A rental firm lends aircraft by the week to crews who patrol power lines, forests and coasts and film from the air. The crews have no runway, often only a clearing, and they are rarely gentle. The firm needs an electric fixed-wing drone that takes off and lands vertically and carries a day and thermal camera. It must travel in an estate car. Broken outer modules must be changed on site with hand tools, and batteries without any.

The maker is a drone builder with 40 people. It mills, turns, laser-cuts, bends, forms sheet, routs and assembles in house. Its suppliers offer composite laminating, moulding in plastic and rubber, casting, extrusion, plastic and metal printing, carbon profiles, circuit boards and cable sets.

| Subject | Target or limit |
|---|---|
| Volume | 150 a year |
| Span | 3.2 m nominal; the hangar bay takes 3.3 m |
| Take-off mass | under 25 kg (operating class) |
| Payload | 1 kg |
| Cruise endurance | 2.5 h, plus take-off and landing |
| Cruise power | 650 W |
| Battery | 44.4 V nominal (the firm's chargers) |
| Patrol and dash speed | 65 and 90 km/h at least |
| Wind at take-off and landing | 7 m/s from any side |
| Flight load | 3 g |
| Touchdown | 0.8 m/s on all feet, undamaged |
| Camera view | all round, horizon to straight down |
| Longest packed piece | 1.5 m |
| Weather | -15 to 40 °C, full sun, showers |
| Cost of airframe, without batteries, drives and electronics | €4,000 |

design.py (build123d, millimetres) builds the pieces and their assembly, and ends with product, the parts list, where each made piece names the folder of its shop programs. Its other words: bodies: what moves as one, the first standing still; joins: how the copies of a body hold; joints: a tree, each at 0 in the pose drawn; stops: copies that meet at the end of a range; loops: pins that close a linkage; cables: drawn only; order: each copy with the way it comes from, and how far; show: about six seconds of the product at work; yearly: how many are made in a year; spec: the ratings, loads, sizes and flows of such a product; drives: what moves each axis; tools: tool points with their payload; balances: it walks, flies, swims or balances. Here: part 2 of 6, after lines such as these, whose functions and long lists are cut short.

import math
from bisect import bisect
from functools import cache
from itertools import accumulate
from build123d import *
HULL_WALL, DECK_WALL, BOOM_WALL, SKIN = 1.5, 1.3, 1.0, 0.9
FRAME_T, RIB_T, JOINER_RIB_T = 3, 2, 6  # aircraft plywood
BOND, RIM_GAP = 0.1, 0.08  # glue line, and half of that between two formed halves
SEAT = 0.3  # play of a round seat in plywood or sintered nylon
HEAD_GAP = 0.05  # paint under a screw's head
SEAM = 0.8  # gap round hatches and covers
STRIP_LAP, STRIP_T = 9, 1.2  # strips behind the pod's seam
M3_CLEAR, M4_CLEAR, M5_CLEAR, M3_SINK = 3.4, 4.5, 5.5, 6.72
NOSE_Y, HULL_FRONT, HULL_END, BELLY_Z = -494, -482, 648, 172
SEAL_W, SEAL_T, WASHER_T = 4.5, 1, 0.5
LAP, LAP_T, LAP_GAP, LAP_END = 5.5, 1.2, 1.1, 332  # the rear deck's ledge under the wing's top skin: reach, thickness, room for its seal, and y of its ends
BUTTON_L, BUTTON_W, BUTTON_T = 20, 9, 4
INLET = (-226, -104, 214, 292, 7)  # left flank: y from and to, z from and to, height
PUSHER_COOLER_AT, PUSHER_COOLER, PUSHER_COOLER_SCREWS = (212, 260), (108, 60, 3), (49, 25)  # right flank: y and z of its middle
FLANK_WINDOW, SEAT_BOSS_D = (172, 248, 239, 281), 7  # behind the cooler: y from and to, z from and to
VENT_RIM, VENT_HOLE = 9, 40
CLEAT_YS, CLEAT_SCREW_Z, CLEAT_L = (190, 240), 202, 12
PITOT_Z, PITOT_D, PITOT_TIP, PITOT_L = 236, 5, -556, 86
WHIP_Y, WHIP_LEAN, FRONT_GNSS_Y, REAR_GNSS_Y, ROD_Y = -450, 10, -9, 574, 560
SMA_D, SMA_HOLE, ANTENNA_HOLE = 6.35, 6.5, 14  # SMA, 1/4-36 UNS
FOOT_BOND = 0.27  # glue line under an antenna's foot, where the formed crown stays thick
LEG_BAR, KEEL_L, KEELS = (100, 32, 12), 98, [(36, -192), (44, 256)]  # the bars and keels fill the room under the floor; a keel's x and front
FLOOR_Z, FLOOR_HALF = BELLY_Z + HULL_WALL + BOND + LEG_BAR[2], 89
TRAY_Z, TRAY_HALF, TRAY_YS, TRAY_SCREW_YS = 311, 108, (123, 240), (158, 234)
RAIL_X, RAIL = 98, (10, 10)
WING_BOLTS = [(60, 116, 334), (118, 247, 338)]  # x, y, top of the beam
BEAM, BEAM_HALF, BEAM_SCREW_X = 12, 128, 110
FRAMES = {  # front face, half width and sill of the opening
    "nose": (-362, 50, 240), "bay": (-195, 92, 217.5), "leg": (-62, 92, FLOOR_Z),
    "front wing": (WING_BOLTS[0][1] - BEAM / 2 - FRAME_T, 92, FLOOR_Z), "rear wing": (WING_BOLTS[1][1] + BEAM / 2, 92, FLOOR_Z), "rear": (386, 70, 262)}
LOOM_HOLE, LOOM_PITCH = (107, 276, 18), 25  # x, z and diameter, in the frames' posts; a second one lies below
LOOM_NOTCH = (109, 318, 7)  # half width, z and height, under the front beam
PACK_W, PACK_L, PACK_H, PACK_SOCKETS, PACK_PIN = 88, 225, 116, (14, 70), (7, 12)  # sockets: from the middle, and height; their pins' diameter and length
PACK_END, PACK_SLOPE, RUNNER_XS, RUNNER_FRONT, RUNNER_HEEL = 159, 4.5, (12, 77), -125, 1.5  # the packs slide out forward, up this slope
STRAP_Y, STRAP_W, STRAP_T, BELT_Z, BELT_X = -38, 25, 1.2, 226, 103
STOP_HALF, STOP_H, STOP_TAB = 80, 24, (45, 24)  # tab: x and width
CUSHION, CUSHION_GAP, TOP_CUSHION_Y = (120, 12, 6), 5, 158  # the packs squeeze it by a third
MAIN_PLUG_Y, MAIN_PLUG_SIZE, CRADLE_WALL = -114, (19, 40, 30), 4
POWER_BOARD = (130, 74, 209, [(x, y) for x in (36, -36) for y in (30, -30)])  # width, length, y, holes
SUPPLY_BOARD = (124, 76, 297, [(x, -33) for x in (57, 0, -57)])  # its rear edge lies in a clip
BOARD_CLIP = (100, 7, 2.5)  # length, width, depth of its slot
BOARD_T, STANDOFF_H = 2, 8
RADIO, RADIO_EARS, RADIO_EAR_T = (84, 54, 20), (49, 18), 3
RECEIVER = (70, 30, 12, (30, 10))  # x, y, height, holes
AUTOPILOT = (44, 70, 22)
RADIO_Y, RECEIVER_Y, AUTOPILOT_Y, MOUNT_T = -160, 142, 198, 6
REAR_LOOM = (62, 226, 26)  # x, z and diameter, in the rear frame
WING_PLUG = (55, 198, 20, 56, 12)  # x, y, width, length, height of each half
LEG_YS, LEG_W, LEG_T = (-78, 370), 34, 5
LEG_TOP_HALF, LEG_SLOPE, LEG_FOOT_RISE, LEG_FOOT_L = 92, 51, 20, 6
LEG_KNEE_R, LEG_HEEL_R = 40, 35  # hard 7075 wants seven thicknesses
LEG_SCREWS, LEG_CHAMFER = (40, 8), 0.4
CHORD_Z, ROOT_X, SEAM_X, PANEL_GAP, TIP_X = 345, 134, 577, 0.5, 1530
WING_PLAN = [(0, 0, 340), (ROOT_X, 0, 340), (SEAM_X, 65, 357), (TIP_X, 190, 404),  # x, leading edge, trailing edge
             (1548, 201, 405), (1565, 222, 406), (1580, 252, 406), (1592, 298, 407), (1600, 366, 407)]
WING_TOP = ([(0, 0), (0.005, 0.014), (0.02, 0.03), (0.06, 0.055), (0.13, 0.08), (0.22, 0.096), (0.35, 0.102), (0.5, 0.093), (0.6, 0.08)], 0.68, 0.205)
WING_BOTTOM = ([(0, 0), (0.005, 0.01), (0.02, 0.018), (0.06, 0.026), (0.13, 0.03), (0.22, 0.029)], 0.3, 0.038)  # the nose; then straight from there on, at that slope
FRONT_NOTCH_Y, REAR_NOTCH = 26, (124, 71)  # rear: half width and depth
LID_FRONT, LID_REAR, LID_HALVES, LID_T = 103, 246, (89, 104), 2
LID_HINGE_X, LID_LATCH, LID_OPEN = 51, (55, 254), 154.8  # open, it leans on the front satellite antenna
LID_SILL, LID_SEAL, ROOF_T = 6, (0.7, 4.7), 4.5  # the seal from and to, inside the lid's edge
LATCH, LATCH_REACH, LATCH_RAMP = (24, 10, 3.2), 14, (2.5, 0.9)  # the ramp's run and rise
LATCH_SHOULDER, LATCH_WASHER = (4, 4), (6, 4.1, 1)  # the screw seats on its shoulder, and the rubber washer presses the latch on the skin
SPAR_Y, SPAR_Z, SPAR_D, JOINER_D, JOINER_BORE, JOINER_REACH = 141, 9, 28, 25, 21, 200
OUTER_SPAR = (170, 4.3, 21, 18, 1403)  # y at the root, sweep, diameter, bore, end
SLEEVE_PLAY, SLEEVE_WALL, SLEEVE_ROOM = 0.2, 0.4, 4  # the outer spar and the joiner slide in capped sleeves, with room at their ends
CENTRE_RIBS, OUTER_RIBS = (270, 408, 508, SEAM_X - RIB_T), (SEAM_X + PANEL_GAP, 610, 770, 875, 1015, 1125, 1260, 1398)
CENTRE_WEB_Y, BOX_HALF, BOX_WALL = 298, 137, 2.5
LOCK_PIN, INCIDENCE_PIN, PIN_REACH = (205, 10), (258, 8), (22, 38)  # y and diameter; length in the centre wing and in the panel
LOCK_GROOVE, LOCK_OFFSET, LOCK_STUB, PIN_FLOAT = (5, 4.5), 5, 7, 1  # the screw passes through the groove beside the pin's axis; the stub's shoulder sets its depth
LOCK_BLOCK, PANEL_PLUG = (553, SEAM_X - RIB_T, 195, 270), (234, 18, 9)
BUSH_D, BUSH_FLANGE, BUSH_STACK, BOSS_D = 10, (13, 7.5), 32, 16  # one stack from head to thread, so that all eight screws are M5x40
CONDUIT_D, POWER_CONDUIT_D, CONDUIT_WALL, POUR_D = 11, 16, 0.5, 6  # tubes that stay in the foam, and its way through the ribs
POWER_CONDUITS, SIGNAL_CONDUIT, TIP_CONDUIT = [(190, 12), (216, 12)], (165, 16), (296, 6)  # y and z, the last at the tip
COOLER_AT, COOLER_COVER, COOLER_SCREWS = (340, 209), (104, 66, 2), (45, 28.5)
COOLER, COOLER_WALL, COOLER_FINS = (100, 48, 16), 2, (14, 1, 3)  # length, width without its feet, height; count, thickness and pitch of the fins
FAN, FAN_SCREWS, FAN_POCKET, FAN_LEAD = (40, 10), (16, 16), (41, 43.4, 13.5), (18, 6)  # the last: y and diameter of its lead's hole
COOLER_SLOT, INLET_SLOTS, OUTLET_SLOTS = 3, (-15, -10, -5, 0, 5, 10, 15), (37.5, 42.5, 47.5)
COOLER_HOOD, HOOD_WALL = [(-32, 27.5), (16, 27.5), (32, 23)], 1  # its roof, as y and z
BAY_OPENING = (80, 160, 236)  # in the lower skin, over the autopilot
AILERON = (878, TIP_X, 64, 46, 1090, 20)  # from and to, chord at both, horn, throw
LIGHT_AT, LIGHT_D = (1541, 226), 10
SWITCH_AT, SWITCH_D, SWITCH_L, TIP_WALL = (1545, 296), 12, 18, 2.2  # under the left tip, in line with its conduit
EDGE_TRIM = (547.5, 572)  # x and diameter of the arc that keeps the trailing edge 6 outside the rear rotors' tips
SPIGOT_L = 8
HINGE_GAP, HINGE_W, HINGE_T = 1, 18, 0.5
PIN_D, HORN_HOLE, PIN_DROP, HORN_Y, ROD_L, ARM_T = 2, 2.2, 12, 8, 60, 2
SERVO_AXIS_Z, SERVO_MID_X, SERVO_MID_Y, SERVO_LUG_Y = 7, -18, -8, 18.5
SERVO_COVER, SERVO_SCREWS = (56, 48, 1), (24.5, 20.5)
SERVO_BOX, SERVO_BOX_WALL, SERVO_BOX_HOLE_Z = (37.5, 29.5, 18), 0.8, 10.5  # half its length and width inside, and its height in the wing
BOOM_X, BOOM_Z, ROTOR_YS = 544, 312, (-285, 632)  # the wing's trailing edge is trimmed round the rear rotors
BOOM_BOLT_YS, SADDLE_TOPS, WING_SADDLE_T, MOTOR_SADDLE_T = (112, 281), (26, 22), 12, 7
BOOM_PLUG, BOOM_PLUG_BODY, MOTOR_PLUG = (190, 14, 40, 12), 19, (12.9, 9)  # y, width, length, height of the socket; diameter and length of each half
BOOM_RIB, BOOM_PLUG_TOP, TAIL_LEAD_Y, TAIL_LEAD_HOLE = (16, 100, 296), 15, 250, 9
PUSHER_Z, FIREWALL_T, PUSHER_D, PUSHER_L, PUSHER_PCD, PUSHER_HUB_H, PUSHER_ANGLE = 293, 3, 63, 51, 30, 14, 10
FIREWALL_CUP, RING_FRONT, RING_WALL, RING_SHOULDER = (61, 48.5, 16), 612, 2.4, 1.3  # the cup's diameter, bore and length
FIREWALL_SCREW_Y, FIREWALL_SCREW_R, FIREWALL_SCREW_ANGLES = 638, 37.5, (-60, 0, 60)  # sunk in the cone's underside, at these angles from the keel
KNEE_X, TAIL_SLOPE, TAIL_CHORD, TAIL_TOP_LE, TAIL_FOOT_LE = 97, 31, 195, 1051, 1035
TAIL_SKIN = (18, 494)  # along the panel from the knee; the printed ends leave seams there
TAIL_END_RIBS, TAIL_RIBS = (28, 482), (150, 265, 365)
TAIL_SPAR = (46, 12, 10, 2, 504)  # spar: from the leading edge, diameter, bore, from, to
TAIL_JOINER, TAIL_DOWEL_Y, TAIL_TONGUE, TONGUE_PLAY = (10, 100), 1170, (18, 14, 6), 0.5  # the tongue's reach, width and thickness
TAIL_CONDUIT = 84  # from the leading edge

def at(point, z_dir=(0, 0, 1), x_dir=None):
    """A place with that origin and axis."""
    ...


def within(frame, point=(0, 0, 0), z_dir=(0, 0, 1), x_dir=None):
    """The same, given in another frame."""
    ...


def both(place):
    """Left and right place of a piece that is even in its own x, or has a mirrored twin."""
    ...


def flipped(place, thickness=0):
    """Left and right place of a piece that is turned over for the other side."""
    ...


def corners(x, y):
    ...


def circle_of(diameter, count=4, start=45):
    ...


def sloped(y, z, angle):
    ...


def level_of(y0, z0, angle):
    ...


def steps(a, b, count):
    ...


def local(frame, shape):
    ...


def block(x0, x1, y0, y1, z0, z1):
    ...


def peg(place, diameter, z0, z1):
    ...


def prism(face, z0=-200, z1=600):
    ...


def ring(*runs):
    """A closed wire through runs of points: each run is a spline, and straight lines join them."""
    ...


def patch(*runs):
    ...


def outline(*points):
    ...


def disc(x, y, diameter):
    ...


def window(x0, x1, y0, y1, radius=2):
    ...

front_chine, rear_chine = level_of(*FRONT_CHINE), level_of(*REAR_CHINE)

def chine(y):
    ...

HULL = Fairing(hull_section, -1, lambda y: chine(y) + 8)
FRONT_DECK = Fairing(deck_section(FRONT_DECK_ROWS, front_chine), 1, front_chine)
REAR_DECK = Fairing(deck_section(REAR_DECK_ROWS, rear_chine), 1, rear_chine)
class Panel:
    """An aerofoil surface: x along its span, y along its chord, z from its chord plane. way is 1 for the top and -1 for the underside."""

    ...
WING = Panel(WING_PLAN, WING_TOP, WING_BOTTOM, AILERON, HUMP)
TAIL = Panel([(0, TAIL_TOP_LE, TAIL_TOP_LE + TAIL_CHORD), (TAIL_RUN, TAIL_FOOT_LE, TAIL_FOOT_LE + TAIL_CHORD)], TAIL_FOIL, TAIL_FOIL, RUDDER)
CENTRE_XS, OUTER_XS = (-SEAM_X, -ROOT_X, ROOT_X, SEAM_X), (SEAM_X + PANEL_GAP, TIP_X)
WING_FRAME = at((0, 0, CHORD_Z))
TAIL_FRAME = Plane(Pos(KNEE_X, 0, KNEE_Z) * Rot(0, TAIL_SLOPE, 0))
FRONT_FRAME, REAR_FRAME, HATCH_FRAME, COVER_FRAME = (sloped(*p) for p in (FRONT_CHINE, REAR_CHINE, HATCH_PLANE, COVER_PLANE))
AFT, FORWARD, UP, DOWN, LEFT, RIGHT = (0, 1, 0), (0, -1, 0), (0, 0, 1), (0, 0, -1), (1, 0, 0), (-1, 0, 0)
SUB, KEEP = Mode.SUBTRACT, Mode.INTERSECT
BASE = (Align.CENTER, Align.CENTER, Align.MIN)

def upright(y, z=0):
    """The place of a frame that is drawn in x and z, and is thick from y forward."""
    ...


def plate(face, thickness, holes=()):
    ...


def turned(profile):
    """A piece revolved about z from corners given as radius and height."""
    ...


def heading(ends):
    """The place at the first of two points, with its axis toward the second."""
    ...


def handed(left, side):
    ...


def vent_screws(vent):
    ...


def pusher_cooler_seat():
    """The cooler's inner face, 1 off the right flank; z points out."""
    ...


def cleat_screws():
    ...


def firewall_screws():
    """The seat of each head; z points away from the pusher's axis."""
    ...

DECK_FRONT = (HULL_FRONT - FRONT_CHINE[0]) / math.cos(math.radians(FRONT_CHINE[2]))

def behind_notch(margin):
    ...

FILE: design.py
def make_thumb_screw():
    """An M3 x 6 screw whose oblong head is turned by hand."""
    with BuildPart() as part:
        with BuildSketch():
            SlotOverall(BUTTON_L, BUTTON_W, rotation=90)
        extrude(amount=BUTTON_T)
        fillet(part.faces().sort_by(Axis.Z)[-1].outer_wire().edges(), 1.2)
        add(peg(Plane.XY, 3, -6, 0))
    return part.part


PITOT_FRAME = at((0, NOSE_Y, PITOT_Z), FORWARD)
PITOT_BUSH_D, PITOT_BUSH_L = 8, 11


def make_nose_cap():
    """It closes hull and deck, whose formed sheets end open, and its spigot centres them"""
    sections = []
    for y in (NOSE_Y, -492, -489, -486, -483, -480):
        top, bottom = FRONT_DECK.arch(y, 0, None, 5), HULL.arch(y, 0, front_chine, 5)
        sections.append(ring(top, [top[-1], *bottom[-2:0:-1], top[0]]))
    with BuildPart() as part:
        add(Solid.make_loft(sections))
        split(bisect_by=at((0, HULL_FRONT - BOND, 0), FORWARD))
        split(bisect_by=within(FRONT_FRAME, (0, DECK_FRONT - BOND, 0), FORWARD))
        top, bottom = (surface.arch(HULL_FRONT - 4, HULL_WALL + BOND, front_chine, 5) for surface in (FRONT_DECK, HULL))
        add(Solid.extrude(Face(ring(top[1:-1], bottom[-2:0:-1])), Vector(0, SPIGOT_L + 4, 0)))
        add(peg(PITOT_FRAME, PITOT_BUSH_D + SEAT, -20, 1), mode=SUB)
    return part.part


def make_pitot_bush():
    bore, seat = (PITOT_D + 0.1) / 2, PITOT_BUSH_D / 2
    return turned([(bore, -PITOT_BUSH_L), (seat - 0.4, -PITOT_BUSH_L), (seat, 0.4 - PITOT_BUSH_L), (seat, 0), (5.5, 0), (5.5, 2), (3.5, 9), (bore, 9)])


PITOT_BARBS = [(at((0, 0, 0), DOWN), 8), (at((0, 0, 6), (1, 0, -1)), 12)]  # total and static pressure, with their lengths


def make_pitot_probe():
    with BuildPart() as part:
        add(turned([(0, 0), (PITOT_D / 2, 0), (PITOT_D / 2, PITOT_L - 2), (1.5, PITOT_L), (1, PITOT_L), (1, PITOT_L - 10), (0, PITOT_L - 10)]))
        add([peg(place, 3, 0, length) for place, length in PITOT_BARBS])
    return part.part


def vent(sizes, slots):
    y0, y1, z0, z1, high = sizes
    with BuildPart() as part:
        add(HULL.shell(steps(y0 - 10, y1 + 10, 7), -high, -BOND))
        add(prism(window(y0, y1, z0, z1, 3), 60, 200).moved(Plane.YZ.location), mode=KEEP)
        add([prism(slot, 60, 200).moved(Plane.YZ.location) for slot in slots], mode=SUB)
        add([peg(p, 2.5, -3, 10) for p in vent_screws(sizes)], mode=SUB)
        add([peg(p, 4.8, 2, 12) for p in vent_screws(sizes)], mode=SUB)
    return part.part


def make_inlet_grille():
    y0, y1, z0, z1, _ = INLET
    return vent(INLET, [window(y0 + VENT_RIM, y1 - VENT_RIM, z - 1.6, z + 1.6, 1) for z in steps(z0 + 7, z1 - 7, 11)])


def make_cooler_seat():
    """It levels the flank for the pusher's cooler, and its bosses reach through the hull."""
    (y, _), (width, length, _) = PUSHER_COOLER_AT, PUSHER_COOLER
    with BuildPart() as part:
        with BuildSketch():
            RectangleRounded(width + 2, length + 2, 4)
            RectangleRounded(width - 24, length - 16, 4, mode=SUB)
        extrude(amount=-5)
        add(local(pusher_cooler_seat(), HULL.solid(steps(y - 70, y + 70, 7), -BOND)), mode=SUB)
        with Locations(*((x, y, -8) for x, y in corners(*PUSHER_COOLER_SCREWS))):
            Cylinder(SEAT_BOSS_D / 2, 8, align=BASE)
            Cylinder(2.2 / 2, 8, align=BASE, mode=SUB)
    return part.part


def make_grille_boss():
    """Bonded inside the hull by its flange, it takes a grille's screw"""
    return turned([(0.85, 0), (5.5, 0), (5.5, 1.5), (3.5, 2.5), (3.5, 7), (0.85, 7)])


def antenna_places():
    """The seat of each antenna: whip, front and rear satellite antenna, belly rod."""
    lean = math.radians(WHIP_LEAN)
    return [at(FRONT_DECK.point(WHIP_Y, 0), (0, -math.sin(lean), math.cos(lean))).offset(20), at(FRONT_DECK.point(FRONT_GNSS_Y, 0)).offset(4),
            at(REAR_DECK.point(REAR_GNSS_Y, 0)).offset(4.5), HULL.spot(ROD_Y, 0).offset(4)]


def make_antenna_foot(k):
    surface, y, diameter = [(FRONT_DECK, WHIP_Y, 26), (FRONT_DECK, FRONT_GNSS_Y, 30), (REAR_DECK, REAR_GNSS_Y, 30), (HULL, ROD_Y, 22)][k]
    with BuildPart() as part:
        add(peg(Plane.XY, diameter, -36 if k == 0 else -14, 0))
        fillet(part.edges().filter_by(GeomType.CIRCLE).sort_by(Axis.Z)[-1], 6 if k == 0 else 1)
        add(local(antenna_places()[k], surface.solid(steps(y - 26, y + 26, 6), -FOOT_BOND, lambda y: surface.rim(y) - 6 * surface.way)), mode=SUB)
        add([peg(Plane.XY, SMA_HOLE, -40, 1), peg(Plane.XY, 10, -40, -2.5)], mode=SUB)
    return part.part


# ---------------------------------------------------------------- pod structure
FLOOR_TOP, TRAY_TOP = FLOOR_Z + FRAME_T, TRAY_Z + FRAME_T
FRAME_TOPS = {"front wing": WING_BOLTS[0][2], "rear wing": WING_BOLTS[1][2]}


def make_frame(name):
    y, half, sill = FRAMES[name]
    top = FRAME_TOPS.get(name, chine(y) - STRIP_LAP - 1)
    rim = [(p.X, p.Z) for p in HULL.arch(y if y < 0 else y + FRAME_T, HULL_WALL + BOND, lambda y: top)]
    holes = [window(-half, half, sill, 400, 1 if sill == FLOOR_Z else 3 if name == "bay" else 10)]
    if name in FRAME_TOPS:
        holes += [disc(s * BEAM_SCREW_X, top - BEAM / 2, M4_CLEAR) for s in (1, -1)]
    if name == "front wing":
        reach, z, high = LOOM_NOTCH
        holes += [window(-reach, reach, z - high / 2, z + high / 2, 3)]
    if name == "leg":
        holes += [window(*sorted((s * BELT_X, s * (BELT_X + 3))), BELT_Z - STRAP_W / 2 - 1, BELT_Z + STRAP_W / 2 + 1, 1) for s in (1, -1)]
    if name == "bay":
        holes += [window(*sorted((s * 8, s * 84)), FLOOR_TOP + 4, sill - 10, 6) for s in (1, -1)]
    if half > FLOOR_HALF:
        holes += [disc(s * LOOM_HOLE[0], z, LOOM_HOLE[2]) for s in (1, -1) for z in (LOOM_HOLE[1], LOOM_HOLE[1] - LOOM_PITCH) if s < 0 or z == LOOM_HOLE[1]]
    if name == "rear":
        level = PUSHER_Z + PUSHER_LEAD[0]
        holes = [holes[0].cut(window(-13, 13, sill - 20, level + 13, 10)), disc(0, level, MOTOR_PLUG[0] + SEAT)]  # a lug on its sill holds the pusher's socket
        holes += [disc(s * REAR_LOOM[0], *REAR_LOOM[1:]) for s in (1, -1)] + [window(-36, 36, FLOOR_TOP + 10, sill - 12, 10)]
    return plate(patch(rim), FRAME_T, holes)


BOARD_FEET = [(x, board[2] + y) for board in (POWER_BOARD, SUPPLY_BOARD) for x, y in board[3]]
RADIO_FEET = [(x, RADIO_Y + y) for x, y in corners(*RADIO_EARS)]
RECEIVER_FEET = [(x, RECEIVER_Y + y) for x, y in corners(*RECEIVER[3])]
TRAY_SCREWS = [(s * RAIL_X, y) for s in (1, -1) for y in TRAY_SCREW_YS]
STOP_Y = PACK_END + CUSHION_GAP
PACK_FRAME = sloped(PACK_END, FLOOR_TOP + RUNNER_HEEL, -PACK_SLOPE)
PACK_X = PACK_W / 2 + 0.5
SUPPLY_END = SUPPLY_BOARD[2] + SUPPLY_BOARD[1] / 2


def make_floor():
    front, rear, wide = FRAMES["bay"][0] + FRAME_T + BOND, FRAMES["rear"][0] - BOND, 101
    y0, y1 = CLEAT_YS[0] - CLEAT_L, CLEAT_YS[1] + CLEAT_L - 2
    side = [(FLOOR_HALF, front), (FLOOR_HALF, y0 - 12), (wide, y0), (wide, y1), (FLOOR_HALF, y1), (FLOOR_HALF, 300), (74, rear)]
    holes = [disc(x, y, M3_CLEAR) for x, y in BOARD_FEET] + [disc(x, y, M4_CLEAR) for x, y in RADIO_FEET]
    holes += [window(s * STOP_TAB[0] - STOP_TAB[1] / 2 - 0.2, s * STOP_TAB[0] + STOP_TAB[1] / 2 + 0.2, STOP_Y - 0.1, STOP_Y + FRAME_T + 0.1, 0.3) for s in (1, -1)]
    holes += [window(x - 26, x + 26, y, y + 62, 10) for x in (44, -44) for y in (-46, 30)] + [window(-41, 41, y - 22, y + 22, 10) for y in (POWER_BOARD[2], SUPPLY_BOARD[2])]
    return plate(outline(*side, *((-x, y) for x, y in side[::-1])), FRAME_T, holes)


def make_battery_stop():
    x, w = STOP_TAB
    side = [(x - w / 2, 0), (x - w / 2, -FRAME_T), (x + w / 2, -FRAME_T), (x + w / 2, 0), (STOP_HALF, 0), (STOP_HALF - 8, STOP_H)]
    return plate(outline(*side, *((-x, y) for x, y in side[::-1])), FRAME_T)


def make_battery_runner():
    """Each pack lies on two of them, and slides on over the bay frame's sill."""
    top = level_of(PACK_END, RUNNER_HEEL, -PACK_SLOPE)
    return plate(outline((RUNNER_FRONT, 0), (PACK_END, 0), (PACK_END, RUNNER_HEEL), (RUNNER_FRONT, top(RUNNER_FRONT))), FRAME_T)


def strip(length, width, thickness, holes=()):
    return plate(window(-length / 2, length / 2, -width / 2, width / 2, 3), thickness, holes)


def make_battery_cushion():
    return strip(*CUSHION)


def make_board_clip():
    length, width, depth = BOARD_CLIP
    with BuildPart() as part:
        add(block(-length / 2, length / 2, -depth, width - depth, 0, STANDOFF_H + BOARD_T + 2.5))
        add(block(-length, length, -depth, SEAT, STANDOFF_H, STANDOFF_H + BOARD_T + SEAT), mode=SUB)
    return part.part


def make_keel():
    """It ties a leg's bar to the next frame, between belly and floor."""
    return plate(outline((BOND, 0), (KEEL_L - BOND, 0), (KEEL_L - BOND, LEG_BAR[2]), (BOND, LEG_BAR[2])), FRAME_T)


def make_plug_cradle():
    """It holds the battery's socket beside the packs' way out, against the hull and the leg frame."""
    (x, z, _), (width, high, length), rear = LOOM_HOLE, MAIN_PLUG_SIZE, FRAMES["leg"][0]
    front, inboard, half = MAIN_PLUG_Y + length - 16, x - width / 2 - CRADLE_WALL, high / 2 + CRADLE_WALL
    wall = [(HULL.point(front, z=level, depth=HULL_WALL + BOND).X, level) for level in steps(z - half, z + half, 4)]
    with BuildPart() as part:
        with BuildSketch(upright(rear)):
            add(patch(wall, [(inboard, z + half)], [(inboard, z - half)]))
            add(window(x - width / 2 + 2, x + width / 2 - 2, z - high / 2 + 2, z + high / 2 - 2), mode=SUB)
        extrude(amount=rear - front)
        with BuildSketch(upright(MAIN_PLUG_Y + length)):
            add(window(x - (width + SEAT) / 2, x + (width + SEAT) / 2, z - (high + SEAT) / 2, z + (high + SEAT) / 2, 1))
        extrude(amount=length, mode=SUB)
    return part.part


def make_floor_cleat():
    top = CLEAT_SCREW_Z + 9
    wall = [HULL.point(CLEAT_YS[0], z=z, depth=HULL_WALL + BOND) for z in steps(FLOOR_TOP, top, 5)]
    with BuildPart() as part:
        with BuildSketch(Plane.XZ):
            add(patch([(p.X, p.Z) for p in wall], [(wall[-1].X - 14, top)], [(FLOOR_HALF + 2, FLOOR_TOP + 8)], [(FLOOR_HALF + 2, FLOOR_TOP)]))
        extrude(amount=CLEAT_L / 2, both=True)
        add(peg(cleat_screws()[0], 2.2, -12, 1).moved(Pos(0, -CLEAT_YS[0], 0)), mode=SUB)
    return part.part


def make_avionics_tray():
    """It lifts out between the wing's beams and sockets, and lays the power board's screws open. The screws over the packs lie flush."""
    x, y, width, length, _ = WING_PLUG
    holes = [disc(x, y, M3_CLEAR) for x, y in RECEIVER_FEET] + [disc(x, y, 3.2) for x, y in TRAY_SCREWS]
    holes += [window(*sorted((s * (x - width / 2 - 1), s * 2 * TRAY_HALF)), y - length / 2 - 1, y + length / 2 + 1, 1.5) for s in (1, -1)]
    with BuildPart() as part:
        add(plate(window(-TRAY_HALF, TRAY_HALF, *TRAY_YS), FRAME_T, holes))
        with Locations(*(at((x, y, 0), DOWN) for x, y in RECEIVER_FEET)):
            CounterSinkHole(M3_CLEAR / 2, M3_SINK / 2, counter_sink_angle=90)
    return part.part


def make_socket_shelf():
    """It carries a wing's socket from the hull and the rail; the leads come up through its window."""
    x, y, width, length, _ = WING_PLUG
    inboard, rail, low = x - width / 2, RAIL_X - RAIL[0] / 2 - SEAT, TRAY_Z - RAIL[1]
    wall = [(HULL.point(y, z=z, depth=HULL_WALL + BOND).X, z) for z in (low, TRAY_TOP)]
    with BuildPart() as part:
        with BuildSketch(Plane.XZ):
            add(outline((inboard, TRAY_TOP), (inboard, TRAY_Z - 3), (rail, low), (rail, TRAY_Z), (wall[0][0] - 3, TRAY_Z), (wall[0][0] - 3, low), *wall))
        extrude(amount=length / 2, both=True)
        add(block(0, RAIL_X, 3 - length / 2, length / 2 - 3, low, TRAY_Z), mode=SUB)
        add(prism(window(inboard + 3, inboard + width - 3, 5 - length / 2, length / 2 - 5)), mode=SUB)
    return part.part


def make_tray_rail():
    width, high = RAIL
    with BuildPart() as part:
        add(block(-width / 2, width / 2, FRAMES["front wing"][0] + FRAME_T + BOND, FRAMES["rear wing"][0] - BOND, -high, 0))
        with Locations(*((0, y) for y in TRAY_SCREW_YS)):
            Hole(2.2 / 2)
    return part.part


def make_autopilot_damper():
    width, length, _ = AUTOPILOT
    return plate(window(-width / 2, width / 2, -length / 2, length / 2, 4), MOUNT_T, [window(10 - width / 2, width / 2 - 10, 10 - length / 2, length / 2 - 10, 4)])


def make_wing_beam(k):
    with BuildPart() as part:
        add(block(-BEAM_HALF, BEAM_HALF, -BEAM / 2, BEAM / 2, -BEAM, 0))
        with Locations((WING_BOLTS[k][0], 0), (-WING_BOLTS[k][0], 0)):
            Hole(5 / 2)
        add([peg(at((s * BEAM_SCREW_X, 0, -BEAM / 2), AFT), 4, -BEAM, BEAM) for s in (1, -1)], mode=SUB)
    return part.part


def make_leg_bar():
    with BuildPart() as part:
        with BuildSketch():
            RectangleRounded(*LEG_BAR[:2], 4)
            with Locations(*corners(*LEG_SCREWS)):
                Circle(4 / 2, mode=SUB)
            RectangleRounded(58, 12, 5, mode=SUB)
        extrude(amount=LEG_BAR[2])
    return part.part


LEG_TOP = BELLY_Z - HEAD_GAP


def leg_lengths():
    """Half the flat top and the straight of one leg, such that its heel stands on the floor."""
    slope = math.radians(LEG_SLOPE)
    drop = LEG_TOP - (LEG_KNEE_R + LEG_HEEL_R + LEG_T) * (1 - math.cos(slope)) - LEG_T
    return LEG_TOP_HALF - (LEG_KNEE_R + LEG_T) * math.tan(slope / 2), drop / math.sin(slope)


def make_leg_bow():
    top, straight = leg_lengths()
    with BuildPart() as part:
        with BuildSketch(Plane.XZ) as sketch:
            with BuildLine():
                flat = Line((0, -LEG_T / 2), (top, -LEG_T / 2))
                knee = JernArc(flat @ 1, flat % 1, LEG_KNEE_R + LEG_T / 2, -LEG_SLOPE)
                leg = Line(knee @ 1, knee @ 1 + (knee % 1) * straight)
                heel = JernArc(leg @ 1, leg % 1, LEG_HEEL_R + LEG_T / 2, LEG_SLOPE + LEG_FOOT_RISE)
                Line(heel @ 1, heel @ 1 + (heel % 1) * LEG_FOOT_L)
            trace(line_width=LEG_T)
            mirror(about=Plane.YZ)
            toes = sketch.vertices().sort_by(lambda corner: abs(corner.X))[-4:]
            chamfer(toes, LEG_CHAMFER)
        extrude(amount=LEG_W / 2, both=True)
        chamfer(part.faces().filter_by(Plane.XZ).edges(), LEG_CHAMFER)
        with Locations(*corners(*LEG_SCREWS)):
            Hole(M4_CLEAR / 2)
    return part.part


PUSHER_LEAD = (-17, 13.5)  # z from the motor's axis, and a diameter that passes its plug
FIREWALL_BORE, FIREWALL_VENT_D = 12, 3.5
FIREWALL_HOLES = [  # x, z and diameter: the motor's screws, its leads, the vent in its foot, and vents through the cup's wall, between the three screws
    *((x, z, M4_CLEAR) for x, z in circle_of(PUSHER_PCD)), (0, *PUSHER_LEAD), (0, -PUSHER_LEAD[0], 10),
    *((x, z, FIREWALL_VENT_D) for k, (x, z) in enumerate(circle_of(sum(FIREWALL_CUP[:2]) / 2, 24, -90)) if (15 * k + 180) % 360 - 180 not in FIREWALL_SCREW_ANGLES)]
FIREWALL_FRAME = upright(HULL_END, PUSHER_Z)


def cone_section(y, gap):
    """The deck's and the hull's arch at y, that far inside their walls."""
    return REAR_DECK.arch(y, DECK_WALL + gap, rear_chine, 8), HULL.arch(y, HULL_WALL + gap, rear_chine, 8)


def make_firewall():
    """A cup that carries the pusher. With its three screws out, and its plug pulled under the rear cover, both slide out aft through the cone's end."""
    radius, bore, length = FIREWALL_CUP[0] / 2, FIREWALL_CUP[1] / 2, FIREWALL_CUP[2]
    with BuildPart() as part:
        add(turned([(FIREWALL_BORE / 2, 0), (radius - 0.3, 0), (radius, 0.3), (radius, length - 0.4), (radius - 0.4, length), (bore, length), (bore, FIREWALL_T), (FIREWALL_BORE / 2, FIREWALL_T)]))
        add([peg(at((x, z, 0)), diameter, 0, length) for x, z, diameter in FIREWALL_HOLES], mode=SUB)
        add([local(FIREWALL_FRAME, peg(seat, 3, bore - 1 - FIREWALL_SCREW_R, 0)) for seat in firewall_screws()], mode=SUB)
    return part.part


def make_firewall_ring():
    """It laps hull and deck over its whole length, and keeps the motor's heat from them. The pusher's thrust presses the firewall on the shoulder in its bore."""
    def cone(gap, y0, y1):
        return Solid.make_loft([ring(top[1:-1], bottom[::-1]) for top, bottom in (cone_section(y, gap) for y in steps(y0, y1, 3))])

    seat, neck, length = (FIREWALL_CUP[0] + SEAT) / 2, FIREWALL_CUP[0] / 2 - RING_SHOULDER, FIREWALL_CUP[2]
    with BuildPart() as part:
        add(cone(1.5 * BOND, RING_FRONT, HULL_END))
        add(cone(RING_WALL, RING_FRONT - 1, HULL_END - length - 3), mode=SUB)
        add(turned([(0, -1), (seat + 0.6, -1), (seat + 0.6, 0), (seat, 0.6), (seat, length), (neck, length), (neck, length + 5), (0, length + 5)]).moved(FIREWALL_FRAME.location), mode=SUB)
        add([peg(p, d, z, 8) for p in firewall_screws() for d, z in ((M3_CLEAR, -10), (6.5, 0))], mode=SUB)
    return part.part


# ---------------------------------------------------------------- wing and tail: skins, ribs and webs
def servo_seat(panel):
    """On the underside, under the servo's output."""
    return within(panel.hinge_seat(-1), (0, HORN_Y - ROD_L, 0))


def link_seat(panel):
    """The same, with its x parallel to the hinge."""
    seat, axis = servo_seat(panel), panel.hinge_seat(1).x_dir
    return Plane(seat.origin, axis, axis.cross(seat.y_dir))


def servo_axis(panel):
    link = link_seat(panel)
    return link.offset(SERVO_AXIS_Z - SERVO_MID_X * link.x_dir.dot(servo_seat(panel).z_dir))


def rod_seat(panel):
    """On the arm's pin, with its y toward the horn's."""
    link = link_seat(panel)
    pin, horn = servo_axis(panel).offset(-SERVO_AXIS_Z - PIN_DROP).origin, link.from_local_coords((0, ROD_L, -PIN_DROP))
    return Plane(pin, link.x_dir, link.x_dir.cross(horn - pin))


def servo_bay(panel):
    return within(servo_seat(panel), (SERVO_MID_X, SERVO_MID_Y, 0))


def centre_conduits():
    """Diameter and ends of each on the left: two from the box to the cooler, two from there to the boom, and one for the servos' leads."""
    box, boom = BOX_HALF - BOX_WALL - 1, CENTRE_RIBS[2] + RIB_T
    runs = [(POWER_CONDUIT_D, xs, spot) for xs in ((box, CENTRE_RIBS[0] + RIB_T), (CENTRE_RIBS[1], boom)) for spot in POWER_CONDUITS] + [(CONDUIT_D, (box, boom), SIGNAL_CONDUIT)]
    return [(diameter, [Vector(x, *spot) for x in xs]) for diameter, xs, spot in runs]


def centre_conduit_holes():
    return [disc(*spot, POWER_CONDUIT_D + SEAT) for spot in POWER_CONDUITS] + [disc(*SIGNAL_CONDUIT, CONDUIT_D + SEAT)]

def wing_conduits():
    """The ends of the one from behind the panel's plug to the servo's box, and of the one from there to the tip."""
    inboard, outboard = (servo_bay(WING).from_local_coords((s * (SERVO_BOX[0] - 0.5), 0, SERVO_BOX_HOLE_Z)) for s in (-1, 1))
    return [(Vector(OUTER_RIBS[1] - 1, PANEL_PLUG[0], SPAR_Z), inboard), (outboard, Vector(TIP_X - SPIGOT_L, *TIP_CONDUIT))]


def tail_conduit():
    return [Vector(x, TAIL.edges(x)[0] + TAIL_CONDUIT, 0) for x in (servo_bay(TAIL).origin.X + SERVO_BOX[0] - 1, TAIL_END_RIBS[1] + RIB_T)]


def cooler_seat():
    return WING.seat(*COOLER_AT, -1)


def opening(seat, width, length, centre=(0, 0)):
    """The window in a skin for a flush cover of that size."""
    face = outline(*((p.X, p.Y) for p in (seat.from_local_coords((centre[0] + x, centre[1] + y, 0)) for x, y in corners(width / 2 + 0.4, length / 2 + 0.4))))
    return face.fillet_2d(3, face.vertices())


def lid_outline(margin):
    (front, rear), y0, y1 = LID_HALVES, LID_FRONT - margin, LID_REAR + margin
    face = outline((front + margin, y0), (rear + margin, y1), (-rear - margin, y1), (-front - margin, y0))
    return face.fillet_2d(4, face.vertices())


def latch_seats():
    return both(WING.seat(*LID_LATCH, 1))


LOCK_X, LOCK_Y = (LOCK_BLOCK[0] + LOCK_BLOCK[1]) / 2, LOCK_PIN[0] + LOCK_OFFSET
RIB_FEET = [BOOM_Z + top - CHORD_Z for top in SADDLE_TOPS]
BUSH_GRIP = BUSH_STACK - BUSH_FLANGE[1]


@cache
def centre_cuts(way):
    cuts = [window(-ROOT_X, ROOT_X, -12, FRONT_NOTCH_Y), behind_notch(0 if way > 0 else LAP + SEAM)]
    for s in (1, -1):
        cuts.append(disc(s * EDGE_TRIM[0], ROTOR_YS[1], EDGE_TRIM[1]))
        if way > 0:
            cuts += [disc(s * x, y, BUSH_FLANGE[0] + 0.6) for x, y in [(BOOM_X, y) for y in BOOM_BOLT_YS] + [WING_BOLTS[1][:2]]]
            seat = latch_seats()[s < 0].origin
            cuts += [disc(s * LOCK_X, LOCK_Y, 11), disc(seat.X, seat.Y, 5)]
        else:
            y, width, length, _ = BOOM_PLUG
            half, (front, rear) = BOOM_RIB[0] / 2 + 1, BOOM_BOLT_YS
            cuts += [disc(s * x, y, BOSS_D + 1) for x, y, _ in WING_BOLTS] + [window(s * BOOM_X - half, s * BOOM_X + half, *ys) for ys in ((front - 7.5, front + 7.5), (rear - 14, BOOM_RIB[2] + 1))]
            cuts += [opening(both(cooler_seat())[s < 0], *COOLER_COVER[:2]), window(s * BOOM_X - width / 2 - 1, s * BOOM_X + width / 2 + 1, y - length / 2 - 1, y + length / 2 + 1)]
    return cuts + [lid_outline(SEAM) if way > 0 else window(-BAY_OPENING[0], BAY_OPENING[0], *BAY_OPENING[1:], 8)]


def make_centre_skin(way):
    with BuildPart() as part:
        add(WING.skin(CENTRE_XS, way))
        add([prism(face) for face in centre_cuts(way)], mode=SUB)
    return part.part


def panel_cuts(panel, way):
    x0, x1 = panel.flap[0], panel.flap[1] + 8 * (panel is WING)
    front = lambda x: panel.hinge_y(x0) + (panel.hinge_y(x0 + 1) - panel.hinge_y(x0)) * (x - x0) - HINGE_GAP / 2
    cuts = [outline((x0, front(x0)), (x1, front(x1)), (x1, front(x1) + 110), (x0, front(x0) + 110))]
    cuts += [disc(EDGE_TRIM[0], ROTOR_YS[1], EDGE_TRIM[1])] * (panel is WING)
    return cuts + [opening(servo_seat(panel), *SERVO_COVER[:2], (SERVO_MID_X, SERVO_MID_Y))] * (way < 0)


def make_panel_skin(panel, way, side):
    x0, x1 = OUTER_XS if panel is WING else TAIL_SKIN
    with BuildPart() as part:
        add(panel.skin((x0 + BOND, x1 - BOND), way))
        add([prism(face) for face in panel_cuts(panel, way)], mode=SUB)
    return handed(part.part, side)


WEB_BACK = HINGE_GAP / 2 + 0.5  # from the hinge line to the web's rear face


def rib(panel, x, end, holes, lightening, thickness=RIB_T):
    """A rib, as y and z, with round holes and with windows between the given y"""
    xs = (x, x + thickness)
    front = max(panel.edges(s)[0] for s in xs) + 3
    if end is None:
        end = min(panel.edges(s)[1] for s in xs) - 4.2 / (panel.foils[1][2] + panel.foils[-1][2])
    cuts = list(holes)
    for y0, y1 in lightening:
        top, bottom = ([(y, panel.inside(xs, y, way) - way * 3.5) for y in steps(y0, y1, 4)] for way in (1, -1))
        face = patch(top, bottom[::-1])
        cuts.append(face.fillet_2d(2, face.vertices()))
    return plate(panel.rib(xs, front, end), thickness, cuts)


def rib_places(frame, x, thickness=RIB_T):
    return flipped(within(frame, (x, 0, 0), LEFT, AFT), thickness)


def seam_holes(play=0, lock=LOCK_PIN[1]):
    """For both pins and the plug. With play, the pins' holes are slots along the chord, so that the joiner alone sets the panel's place."""
    y, width, high = PANEL_PLUG
    pins = [SlotCenterToCenter(play, d + SEAT).face().moved(Pos(y, SPAR_Z)) if play else disc(y, SPAR_Z, d + SEAT) for y, d in ((LOCK_PIN[0], lock), INCIDENCE_PIN)]
    return pins + [window(y - (width + SEAT) / 2, y + (width + SEAT) / 2, SPAR_Z - (high + SEAT) / 2, SPAR_Z + (high + SEAT) / 2, 0.5)]


def make_centre_rib(k):
    x = CENTRE_RIBS[k]
    nose, spar = (WING.edges(x)[0] + 18, SPAR_Y - 22), disc(SPAR_Y, SPAR_Z, SPAR_D + SEAT)
    if x + RIB_T == SEAM_X:
        return rib(WING, x, None, [spar, *seam_holes(PIN_FLOAT)], [])
    if k == 2:  # it closes the foam's bay, and lets the air out
        return rib(WING, x, CENTRE_WEB_Y - BOND, [spar, *centre_conduit_holes(), *(disc(y, SPAR_Z - 2, 3) for y in (nose[0], CENTRE_WEB_Y - 14))], [])
    return rib(WING, x, CENTRE_WEB_Y - BOND, [spar, *centre_conduit_holes()], [nose, (250, 286)])


def outer_spar_y(x):
    return OUTER_SPAR[0] + (x - SEAM_X) * math.tan(math.radians(OUTER_SPAR[1]))


def outer_rib_t(k):
    """The ribs at both ends of the joiner pass the panel's bending on to it."""
    return JOINER_RIB_T if k in (0, 2) else RIB_T


def outer_rib_places(k):
    return rib_places(WING_FRAME, OUTER_RIBS[k], outer_rib_t(k))


def sleeved(diameter):
    return diameter + SLEEVE_PLAY + 2 * SLEEVE_WALL


def make_sleeve(diameter, length):
    """Bonded in the ribs and the foam, it lets the carbon tube slide as the skins grow and shrink"""
    outside, bore, end = sleeved(diameter) / 2, (diameter + SLEEVE_PLAY) / 2, length + SLEEVE_ROOM
    return turned([(bore, 0), (outside, 0), (outside, end + SLEEVE_WALL), (0, end + SLEEVE_WALL), (0, end), (bore, end)])


def make_outer_rib(k):
    """The first two are bonded to spar and joiner, the others to their sleeves."""
    x, thickness = OUTER_RIBS[k], outer_rib_t(k)
    spar, joined, at_root = outer_spar_y(x + thickness / 2), x < SEAM_X + JOINER_REACH, x < SEAM_X + PIN_REACH[1]
    seat = lambda diameter: (diameter if at_root else sleeved(diameter)) + SEAT

    def slanting(y, z, diameter):
        run = outer_spar_y(x + thickness) - outer_spar_y(x)
        return SlotCenterToCenter(run, diameter).face().moved(Pos(y, z)) if thickness > RIB_T else disc(y, z, diameter)

    holes = [slanting(spar, SPAR_Z, seat(OUTER_SPAR[2]))] + [disc(SPAR_Y, SPAR_Z, seat(JOINER_D))] * joined
    if k == 0:
        return rib(WING, x, None, holes + seam_holes(), [], thickness)
    a, b = next(ends for ends in wing_conduits() if ends[1].X > x)
    lead = a + (b - a) * ((x + thickness / 2 - a.X) / (b.X - a.X))
    holes.append(slanting(lead.Y, lead.Z, CONDUIT_D + SEAT))
    if at_root:
        return rib(WING, x, None, holes + seam_holes(lock=LOCK_STUB)[:2], [], thickness)
    windows = [(WING.edges(x)[0] + 16, SPAR_Y - 18 if joined else spar - 17), (spar + 17, lead.Y - 10), (lead.Y + 10, WING.edges(x)[1] - 82)]
    end = WING.hinge_y(x) - WEB_BACK - RIB_T - BOND if x > AILERON[0] else None
    return rib(WING, x, end, holes, [(y0, y1) for y0, y1 in windows if y1 - y0 > 12], thickness)


def tail_spar_y(x):
    return TAIL.edges(x)[0] + TAIL_SPAR[0]


def make_tail_rib(short):
    """The tail has one chord throughout: the rib is drawn for the knee, and moved along the sweep."""
    front, spar = TAIL_TOP_LE, tail_spar_y(RIB_T / 2)
    end = TAIL.hinge_y(RIB_T) - WEB_BACK - RIB_T - BOND if short else None
    return rib(TAIL, 0, end, [disc(spar, 0, TAIL_SPAR[1] + SEAT), disc(front + TAIL_CONDUIT, 0, CONDUIT_D + SEAT)], [(front + 14, spar - 11), (spar + 11, front + TAIL_CONDUIT - 10)])


def tail_rib_places(xs):
    return [flipped(within(TAIL_FRAME, (x, TAIL.edges(x)[0] - TAIL_TOP_LE, 0), LEFT, AFT), RIB_T)[k] for k in (0, 1) for x in xs]


def web_line(panel):
    """Both ends of a web's rear face, as x and y."""
    if panel is None:
        return [(x, CENTRE_WEB_Y + RIB_T) for x in (BOX_HALF + 0.3, SEAM_X - RIB_T - 0.3)]
    return [(x, panel.hinge_y(x) - WEB_BACK) for x in (panel.flap[0], panel.flap[1] - (SPIGOT_L + 2) * (panel is WING))]


def make_web(panel):
    """The rear web of a panel, or of the centre wing"""
    ends, surface = web_line(panel), panel or WING
    length = math.dist(*ends)
    return plate(outline(*((s, surface.inside([x], y, way)) for way in (1, -1) for s, (x, y) in list(zip((0, length), ends))[::way])), RIB_T)


def web_places(frame, panel):
    (x0, y0), (x1, y1) = web_line(panel)
    return flipped(within(frame, (x0, y0, 0), (y1 - y0, x0 - x1, 0), (x1 - x0, y1 - y0, 0)), RIB_T)


def make_boom_rib():
    """It stands on the boom's two saddles, is clamped there under the bushes' flanges, and takes their load to the spar"""
    thick, y0, y1 = BOOM_RIB
    y, _, length, high = BOOM_PLUG
    with BuildPart() as part:
        with BuildSketch():
            add(boom_rib_outline())
            add(boom_rib_pockets(), mode=SUB)
        extrude(amount=thick)
        add([peg(at((y, 0, thick / 2), AFT), BUSH_D + BOND, -50, 50) for y in BOOM_BOLT_YS], mode=SUB)
    return part.part


def boom_rib_outline():
    thick, y0, y1 = BOOM_RIB
    (y, _, length, _), (front, rear), radius = BOOM_PLUG, BOOM_BOLT_YS, 4.5
    flat, heel = BUSH_FLANGE[0] / 2 + radius, rear - BOSS_D / 2
    with BuildSketch() as sketch:
        add([WING.rib((BOOM_X - thick / 2, BOOM_X + thick / 2), y0, y1), outline((heel, RIB_FEET[1]), (y1, RIB_FEET[1]), (y1, 0), (heel, 0))])
        fillet(sketch.vertices().filter_by(lambda v: abs(v.X - heel) < 0.01).sort_by(Axis.Y)[-1], radius)
        add(window(y - length / 2 - 5, y + length / 2 + 14, -20, BOOM_PLUG_TOP, radius), mode=SUB)
        add([window(0, front + flat, -30, RIB_FEET[0], radius), window(0, front + flat, RIB_FEET[0] + BUSH_GRIP, 50, radius), window(rear - flat, 400, RIB_FEET[1] + BUSH_GRIP, 50, radius)], mode=SUB)
    return sketch.face()


def boom_rib_pockets():
    return [disc(SPAR_Y, SPAR_Z, SPAR_D + BOND), window(228, 262, 0, 12, 4.5)]


def make_bush():
    """Its flange clamps the wing on a beam or saddle. The shank is 0.1 short, and keeps the screw from crushing the nylon box."""
    bore, shank, flange = M5_CLEAR / 2, BUSH_D / 2, BUSH_FLANGE[0] / 2
    return turned([(bore, 0.1), (shank - 0.4, 0.1), (shank, 0.5), (shank, BUSH_GRIP), (flange, BUSH_GRIP), (flange, BUSH_STACK - 0.8), (flange - 0.8, BUSH_STACK), (bore, BUSH_STACK)])


LOCK_TOP, LOCK_INSERT = 29, (4, 6)


def make_lock_block():
    """It takes the outer panel's pins and plug"""
    x0, x1, y0, y1 = LOCK_BLOCK
    screw, holes = at((LOCK_Y, 0, (x1 - x0) / 2), AFT), seam_holes(PIN_FLOAT)
    with BuildPart() as part:
        add(plate(WING.rib((x0, x1), y0, y1), x1 - x0))
        add(peg(screw, 10, SPAR_Z, LOCK_TOP))
        add([prism(face) for face in holes], mode=SUB)
        add([peg(screw, M4_CLEAR, 0, LOCK_TOP), peg(screw, LOCK_INSERT[0] + 1, LOCK_TOP - LOCK_INSERT[1] - 1, LOCK_TOP)], mode=SUB)
    return part.part


LOCK_GROOVE_Z, LOCK_SHOULDER_Z = LOCK_X - SEAM_X + PIN_REACH[0], OUTER_RIBS[1] - SEAM_X + PIN_REACH[0]


def make_lock_pin():
    """The lock screw passes through its groove, however the pin is turned."""
    radius, stub, length, neck = LOCK_PIN[1] / 2, LOCK_STUB / 2, sum(PIN_REACH), LOCK_GROOVE[0] / 2
    z0, z1 = (LOCK_GROOVE_Z + s * LOCK_GROOVE[1] / 2 for s in (-1, 1))
    return turned([(0, 0), (radius - 1, 0), (radius, 1), (radius, z0), (neck, z0), (neck, z1), (radius, z1), (radius, LOCK_SHOULDER_Z), (stub, LOCK_SHOULDER_Z), (stub, length - 1), (stub - 1, length), (0, length)])


def make_tail_joiner():
    """The spar across the tail's apex. Its full section takes 4.4 N m at 45 MPa; the lock is a tongue beside it."""
    return make_pin(*TAIL_JOINER)


def make_centre_box():
    """The frame in the middle of the wing: root ribs, screw bosses, the lid's sill, and a rear wall that backs the skin over the deck's seal"""
    xs, front, rear, inner = (-BOX_HALF, -ROOT_X, ROOT_X, BOX_HALF), FRONT_NOTCH_Y + 0.3, LID_LATCH[1] + 8, BOX_HALF - BOX_WALL
    (x0, y0, z0), (x1, y1, _) = WING_BOLTS
    keep = [window(s * x0 - 9, s * x0 + 9, y0 - 9, SPAR_Y + 17) for s in (1, -1)]
    with BuildSketch() as hollow:
        add(window(-inner, inner, front + BOX_WALL, rear - BOX_WALL))
        add(window(-inner, inner, rear + 7, CENTRE_WEB_Y).cut(behind_notch(LAP + SEAM + BOX_WALL)).faces())
        add(keep, mode=SUB)
        for s in (1, -1):
            add([window(s * x0 - 1.5, s * x0 + 1.5, 0, y0, 0.5), window(s * (x1 + 10) - 19, s * (x1 + 10) + 19, y1 - 9, rear + 5), window(s * LID_LATCH[0] - 5, s * LID_LATCH[0] + 5, LID_REAR + 2, rear + 5)], mode=SUB)
    with BuildSketch() as through:
        add([lid_outline(-LID_SILL), *(window(a, b, front + 7, LID_FRONT - 14, 6) for a, b in ((-inner + 5, -x0 - 6), (6 - x0, x0 - 6), (x0 + 6, inner - 5)))])
        add([window(-inner, inner, -20, front), behind_notch(LAP + SEAM)])
        add(keep, mode=SUB)
    with BuildPart() as part:
        add(WING.lofted(xs, lambda x: WING.loop(x, SKIN + BOND, CENTRE_WEB_Y + RIB_T)))
        add([prism(face) for face in through.faces()], mode=SUB)
        room = WING.room((-ROOT_X - 8, -ROOT_X, ROOT_X, ROOT_X + 8), 1, ROOF_T, 30)
        add([room & prism(face) for face in hollow.faces()], mode=SUB)
        add(prism(lid_outline(SEAM), 0, 60) - PLAIN_WING.room((-120, 120), 1, LID_T + BOND, 30), mode=SUB)
        add(prism(lid_band(0.2), 0, 60) - PLAIN_WING.room((-120, 120), 1, LID_T + SEAL_T, 30), mode=SUB)
        add([peg(at((0, SPAR_Y, SPAR_Z), LEFT), SPAR_D + SEAT, -200, 200), *(prism(face, s * BOX_HALF - 5, s * BOX_HALF + 5).moved(Plane.YZ.location) for s in (1, -1) for face in (window(44, 112, 1, 22, 5), *centre_conduit_holes()))], mode=SUB)
        feet = [at((s * x, y, z - CHORD_Z)) for s in (1, -1) for x, y, z in WING_BOLTS]
        add([peg(foot, BOSS_D, 0, 8) for foot in feet])
        add([peg(foot, d, z, 60) for foot in feet for d, z in ((BUSH_D + SEAT, -1), (BUSH_FLANGE[0] + 0.6, BUSH_GRIP))], mode=SUB)
        add([peg(seat, 4, -10, 2) for seat in latch_seats()], mode=SUB)
    return part.part


PLAIN_WING = Panel(WING_PLAN, WING_TOP, WING_BOTTOM, AILERON)


def lid_band(margin):
    return lid_outline(margin - LID_SEAL[0]).cut(lid_outline(-margin - LID_SEAL[1])).face()


def lid_layer(plan, outer, inner):
    with BuildPart() as part:
        add(PLAIN_WING.lofted((-120, 120), lambda x: ring(PLAIN_WING.run(x, 1, outer, 2), PLAIN_WING.run(x, 1, inner, 2)[::-1])))
        add(prism(plan), mode=KEEP)
    return part.part


def make_lid():
    return lid_layer(lid_outline(0), 0, LID_T)


def make_lid_seal():
    """Foam tape in the sill's groove, which the latched lid squeezes by a third"""
    return lid_layer(lid_band(0), LID_T - SEAL_T / 2, LID_T + SEAL_T - BOND / 2)


def make_lid_latch():
    """Its ramped nose draws the lid down, and its heel bears on the wing behind the screw."""
    length, width, thickness = LATCH
    with BuildPart() as part:
        with BuildSketch():
            with Locations((0, length / 2 - LATCH_REACH)):
                SlotOverall(length, width, rotation=90)
            Circle((LATCH_SHOULDER[0] + SEAT) / 2, mode=SUB)
        extrude(amount=thickness)
        sole = part.faces().sort_by(Axis.Z)[0]
        chamfer(sole.outer_wire().edges(), *LATCH_RAMP, reference=sole)
        add(block(-1, 1, 1 - LATCH_REACH, -5, thickness, thickness + 2))
    return part.part


def make_pusher_cooler():
    """A finned plate that holds the pusher's controller in the airflow along the pod's flank."""
    width, length, thick = PUSHER_COOLER
    with BuildPart() as part:
        with BuildSketch():
            RectangleRounded(width, length, 3)
            with Locations(*corners(*PUSHER_COOLER_SCREWS)):
                Circle(3.2 / 2, mode=SUB)
        extrude(amount=thick)
        with BuildSketch(Plane.XY.offset(thick)):
            with Locations(*((x, 0) for x in COOLER_GROOVES)):
                Rectangle(COOLER_GROOVE[0], length + 2)
        extrude(amount=-COOLER_GROOVE[1], mode=SUB)
    return part.part


COOLER_GROOVES, COOLER_GROOVE = steps(-39, 39, 13), (4, 1.8)
FRAME_Z = SKIN + BOND


def cover_frame(width, length, thickness, screws, pilot, high):
    """Bonded inside a skin, round the window of a flush cover"""
    with BuildPart() as part:
        with BuildSketch(Plane.XY.offset(FRAME_Z)):
            RectangleRounded(width + 9, length + 9, 4)
            RectangleRounded(width - 4, length - 4, 3, mode=SUB)
        extrude(amount=thickness)
        with Locations(*((x, y, FRAME_Z) for x, y in corners(*screws))):
            Cylinder(pilot * 1.7, high, align=BASE)
            Cylinder(pilot / 2, high, align=BASE, mode=SUB)
    return part.part


COOLER_Z = FRAME_Z - COOLER_WALL  # the fins' tips, from the skin's outside


def cooler_section():
    """As y and z: a channel on two feet, with the fins hanging from its base."""
    (_, width, high), (count, thick, pitch), foot = COOLER, COOLER_FINS, COOLER_COVER[1] / 2
    root, inner = high - COOLER_WALL, width / 2 - COOLER_WALL
    side = [(inner, root), (inner, 0), (foot, 0), (foot, COOLER_WALL), (width / 2, COOLER_WALL), (width / 2, high)]
    fins = [(pitch * (k - (count - 1) / 2) + s * thick / 2, z) for k in range(count) for s, z in ((-1, root), (-1, 0), (1, 0), (1, root))]
    return [*side, *((-y, z) for y, z in side[::-1]), *fins]


def fan_pocket():
    return window(-FAN_POCKET[0] / 2, FAN_POCKET[0] / 2, -FAN_POCKET[1] / 2, FAN_POCKET[1] / 2, 3.5)


def make_cooler():
    """The sink of two lift controllers, which lies outside the rotors' wash. Its fan blows 3 l/s both ways along 0.028 m2 of fins, so that 40 W warm it by 30 K"""
    with BuildPart() as part:
        with BuildSketch(Plane.YZ):
            add(outline(*cooler_section()))
        extrude(amount=COOLER[0] / 2, both=True)
        add(prism(fan_pocket(), 0, FAN_POCKET[2]), mode=SUB)
        add([peg(at((x, y, 0)), 3.2, 0, COOLER_WALL) for x, y in corners(*COOLER_SCREWS)] + [peg(at((0, FAN_LEAD[0], 0)), FAN_LEAD[1], 0, COOLER[2])], mode=SUB)
    return part.part


def make_cooler_cover():
    """It carries the fan, and closes the fins' channels between the inlet in its middle and the outlets at its ends."""
    inlets = [(x, math.sqrt((FAN[0] / 2 - 1) ** 2 - (abs(x) + 1) ** 2)) for x in INLET_SLOTS]
    outlets = [(s * x, COOLER[1] / 2 - COOLER_WALL) for x in OUTLET_SLOTS for s in (1, -1)]
    slots = [SlotOverall(2 * half, COOLER_SLOT, rotation=90).face().moved(Pos(x, 0)) for x, half in inlets + outlets]
    return strip(*COOLER_COVER, slots + [disc(x, y, 3.2) for x, y in corners(*COOLER_SCREWS) + corners(*FAN_SCREWS)])


def make_fan():
    side, high = FAN
    with BuildPart() as part:
        add(strip(side, side, high, [disc(0, 0, side - 4), *(disc(x, y, 3) for x, y in corners(*FAN_SCREWS))]))
        add([peg(Plane.XY, 18, 1, high), block(1 - side / 2, side / 2 - 1, -1, 1, high - 1, high), block(-1, 1, 1 - side / 2, side / 2 - 1, high - 1, high)])
        with PolarLocations(side / 2 - 7.5, 7), Locations((0, 0, high / 2 - 0.5)):
            Box(9, 8, 0.8, rotation=(40, 0, 0))
    return part.part


HOOD_HALF, HOOD_FLANGE = (CENTRE_RIBS[1] - CENTRE_RIBS[0] - RIB_T) / 2 - BOND, (COOLER_COVER[1] / 2 + 4.5, FRAME_Z + 1.6)  # the flange's half width and top


def hood(inset, floor, half):
    """The cooler's box, that far inside its outer faces."""
    roof = [(y - inset * k, z - inset) for (y, z), k in zip(COOLER_HOOD, (-1, 0, 1))]
    return prism(outline((roof[0][0], floor), *roof, (roof[-1][0], floor)), -half, half).moved(Plane.YZ.location)


def make_cooler_frame():
    """A box from rib to rib that keeps the foam out of the controllers' bay. A collar round the sink parts the cooling air from their leads"""
    (length, width, high), (flange, floor) = COOLER, HOOD_FLANGE
    round_sink = lambda gap, z1: block(-length / 2 - gap, length / 2 + gap, -width / 2 - gap, width / 2 + gap, FRAME_Z, z1)
    with BuildPart() as part:
        add([block(-HOOD_HALF, HOOD_HALF, -flange, flange, FRAME_Z, floor), hood(0, floor, HOOD_HALF)])
        add(hood(HOOD_WALL, floor, HOOD_HALF + 1), mode=SUB)
        add([round_sink(SEAT + HOOD_WALL, COOLER_Z + high - 0.5), *(peg(at((x, y, FRAME_Z)), 6.6, 0, 10) for x, y in corners(*COOLER_SCREWS))])
        add([round_sink(SEAT, COOLER_Z + high), *(peg(at((x, y, FRAME_Z)), 2.2, 0, 10) for x, y in corners(*COOLER_SCREWS))], mode=SUB)
    return part.part


def make_wing_tip(side):
    xs, end = [row[0] for row in WING_PLAN if row[0] >= TIP_X], WING.hinge_y(TIP_X) - 6
    with BuildPart() as part:
        add(Solid.make_loft([WING.loop(x) for x in xs]))
        add(Solid.extrude(Face(WING.loop(TIP_X, SKIN + 2 * BOND, end)), Vector(-SPIGOT_L, 0, 0)))
        add(Solid.make_loft([WING.loop(TIP_X, TIP_WALL, end - 2).moved(Pos(-SPIGOT_L - 1, 0, 0)), *(WING.loop(x, TIP_WALL, end - 2) for x in xs[:4])], True), mode=SUB)
        add(peg(light_seat(), LIGHT_D - 3.9, -5, 3), mode=SUB)
        if side > 0:
            add(peg(switch_seat(), SWITCH_D + 0.2, -6, 3), mode=SUB)
    return handed(part.part, side)


def light_seat():
    seat = WING.seat(*LIGHT_AT, -1)
    return at(seat.origin, -seat.z_dir)


def switch_seat():
    seat = WING.seat(*SWITCH_AT, -1)
    return at(seat.origin, -seat.z_dir)


# ---------------------------------------------------------------- foam cores
# Each closed panel lies in its jig while the foam is poured, from the centre box or from a panel's open end. It rises through the ribs' windows, and backs the seam at the leading edge.
# Conduits, sleeves and the boxes of coolers and servos are bonded in before and stay in, so that no former is drawn out. Leads and plugs are fitted afterwards.
def round_conduit(diameter, ends):
    return peg(heading(ends), diameter + 2 * BOND, -1, math.dist(*ends) + 1)


def servo_box_plan(margin):
    length, width, _ = SERVO_BOX
    return window(-length - margin, length + margin, -width - margin, width + margin, 1 + margin)


def tail_box_seat():
    bay = servo_bay(TAIL)
    return at((bay.origin.X, bay.origin.Y, 0), UP, bay.x_dir)


def make_wing_servo_box():
    """It stands on the lower skin round the servo's frame, with a conduit in each end."""
    with BuildPart() as part:
        add(prism(servo_box_plan(SERVO_BOX_WALL), FRAME_Z, SERVO_BOX[2] + SERVO_BOX_WALL))
        add([prism(servo_box_plan(0), 0, SERVO_BOX[2]), peg(at((0, 0, SERVO_BOX_HOLE_Z), LEFT), CONDUIT_D + SEAT, -50, 50)], mode=SUB)
    return part.part


def make_tail_servo_box():
    """The tail is too thin for a roof, so its walls reach from skin to skin."""
    seat = tail_box_seat()
    with BuildPart() as part:
        add(prism(servo_box_plan(SERVO_BOX_WALL), -20, 20))
        add(local(seat, tail_plug_in(seat.origin.X - 50, seat.origin.X + 50, SKIN + BOND, 40)), mode=KEEP)
        add([prism(servo_box_plan(0), -20, 20), local(seat, peg(heading(tail_conduit()), CONDUIT_D + SEAT, -1, 10))], mode=SUB)
    return part.part


def foam_core(panel, walls, end, nose, cuts, side):
    """It fills the bays between those walls, each given by x and thickness, back to y = end(x)."""
    with BuildPart() as part:
        for (x0, thick), (x1, _) in zip(walls, walls[1:]):
            add(Solid.make_loft([panel.loop(x, SKIN + BOND, end(x)) for x in (x0 + thick + BOND, x1 - BOND)], True))
        for x, thick in walls[1:-1]:
            y = panel.edges(x)[0] + nose
            add(peg(at((x, y, (panel.height(x, y, 1) + panel.height(x, y, -1)) / 2), LEFT), POUR_D, -1, thick + 1))
        for cut in cuts:
            add(cut, mode=SUB)
    return handed(part.part, side)


def make_centre_foam(side):
    seat, (flange, floor), half = cooler_seat().location, HOOD_FLANGE, HOOD_HALF + 1
    cuts = [peg(at((0, SPAR_Y, SPAR_Z), LEFT), SPAR_D + 2 * BOND, 0, SEAM_X), *(round_conduit(*run) for run in centre_conduits()),
            hood(-BOND, -5, half).moved(seat), block(-half, half, -flange - BOND, flange + BOND, -5, floor + BOND).moved(seat)]
    return foam_core(WING, [(BOX_HALF, 0), *((x, RIB_T) for x in CENTRE_RIBS[:3])], lambda x: CENTRE_WEB_Y - BOND, 40, cuts, side)


def before_web(panel, x):
    return panel.hinge_y(x) - WEB_BACK - RIB_T - 2 * BOND
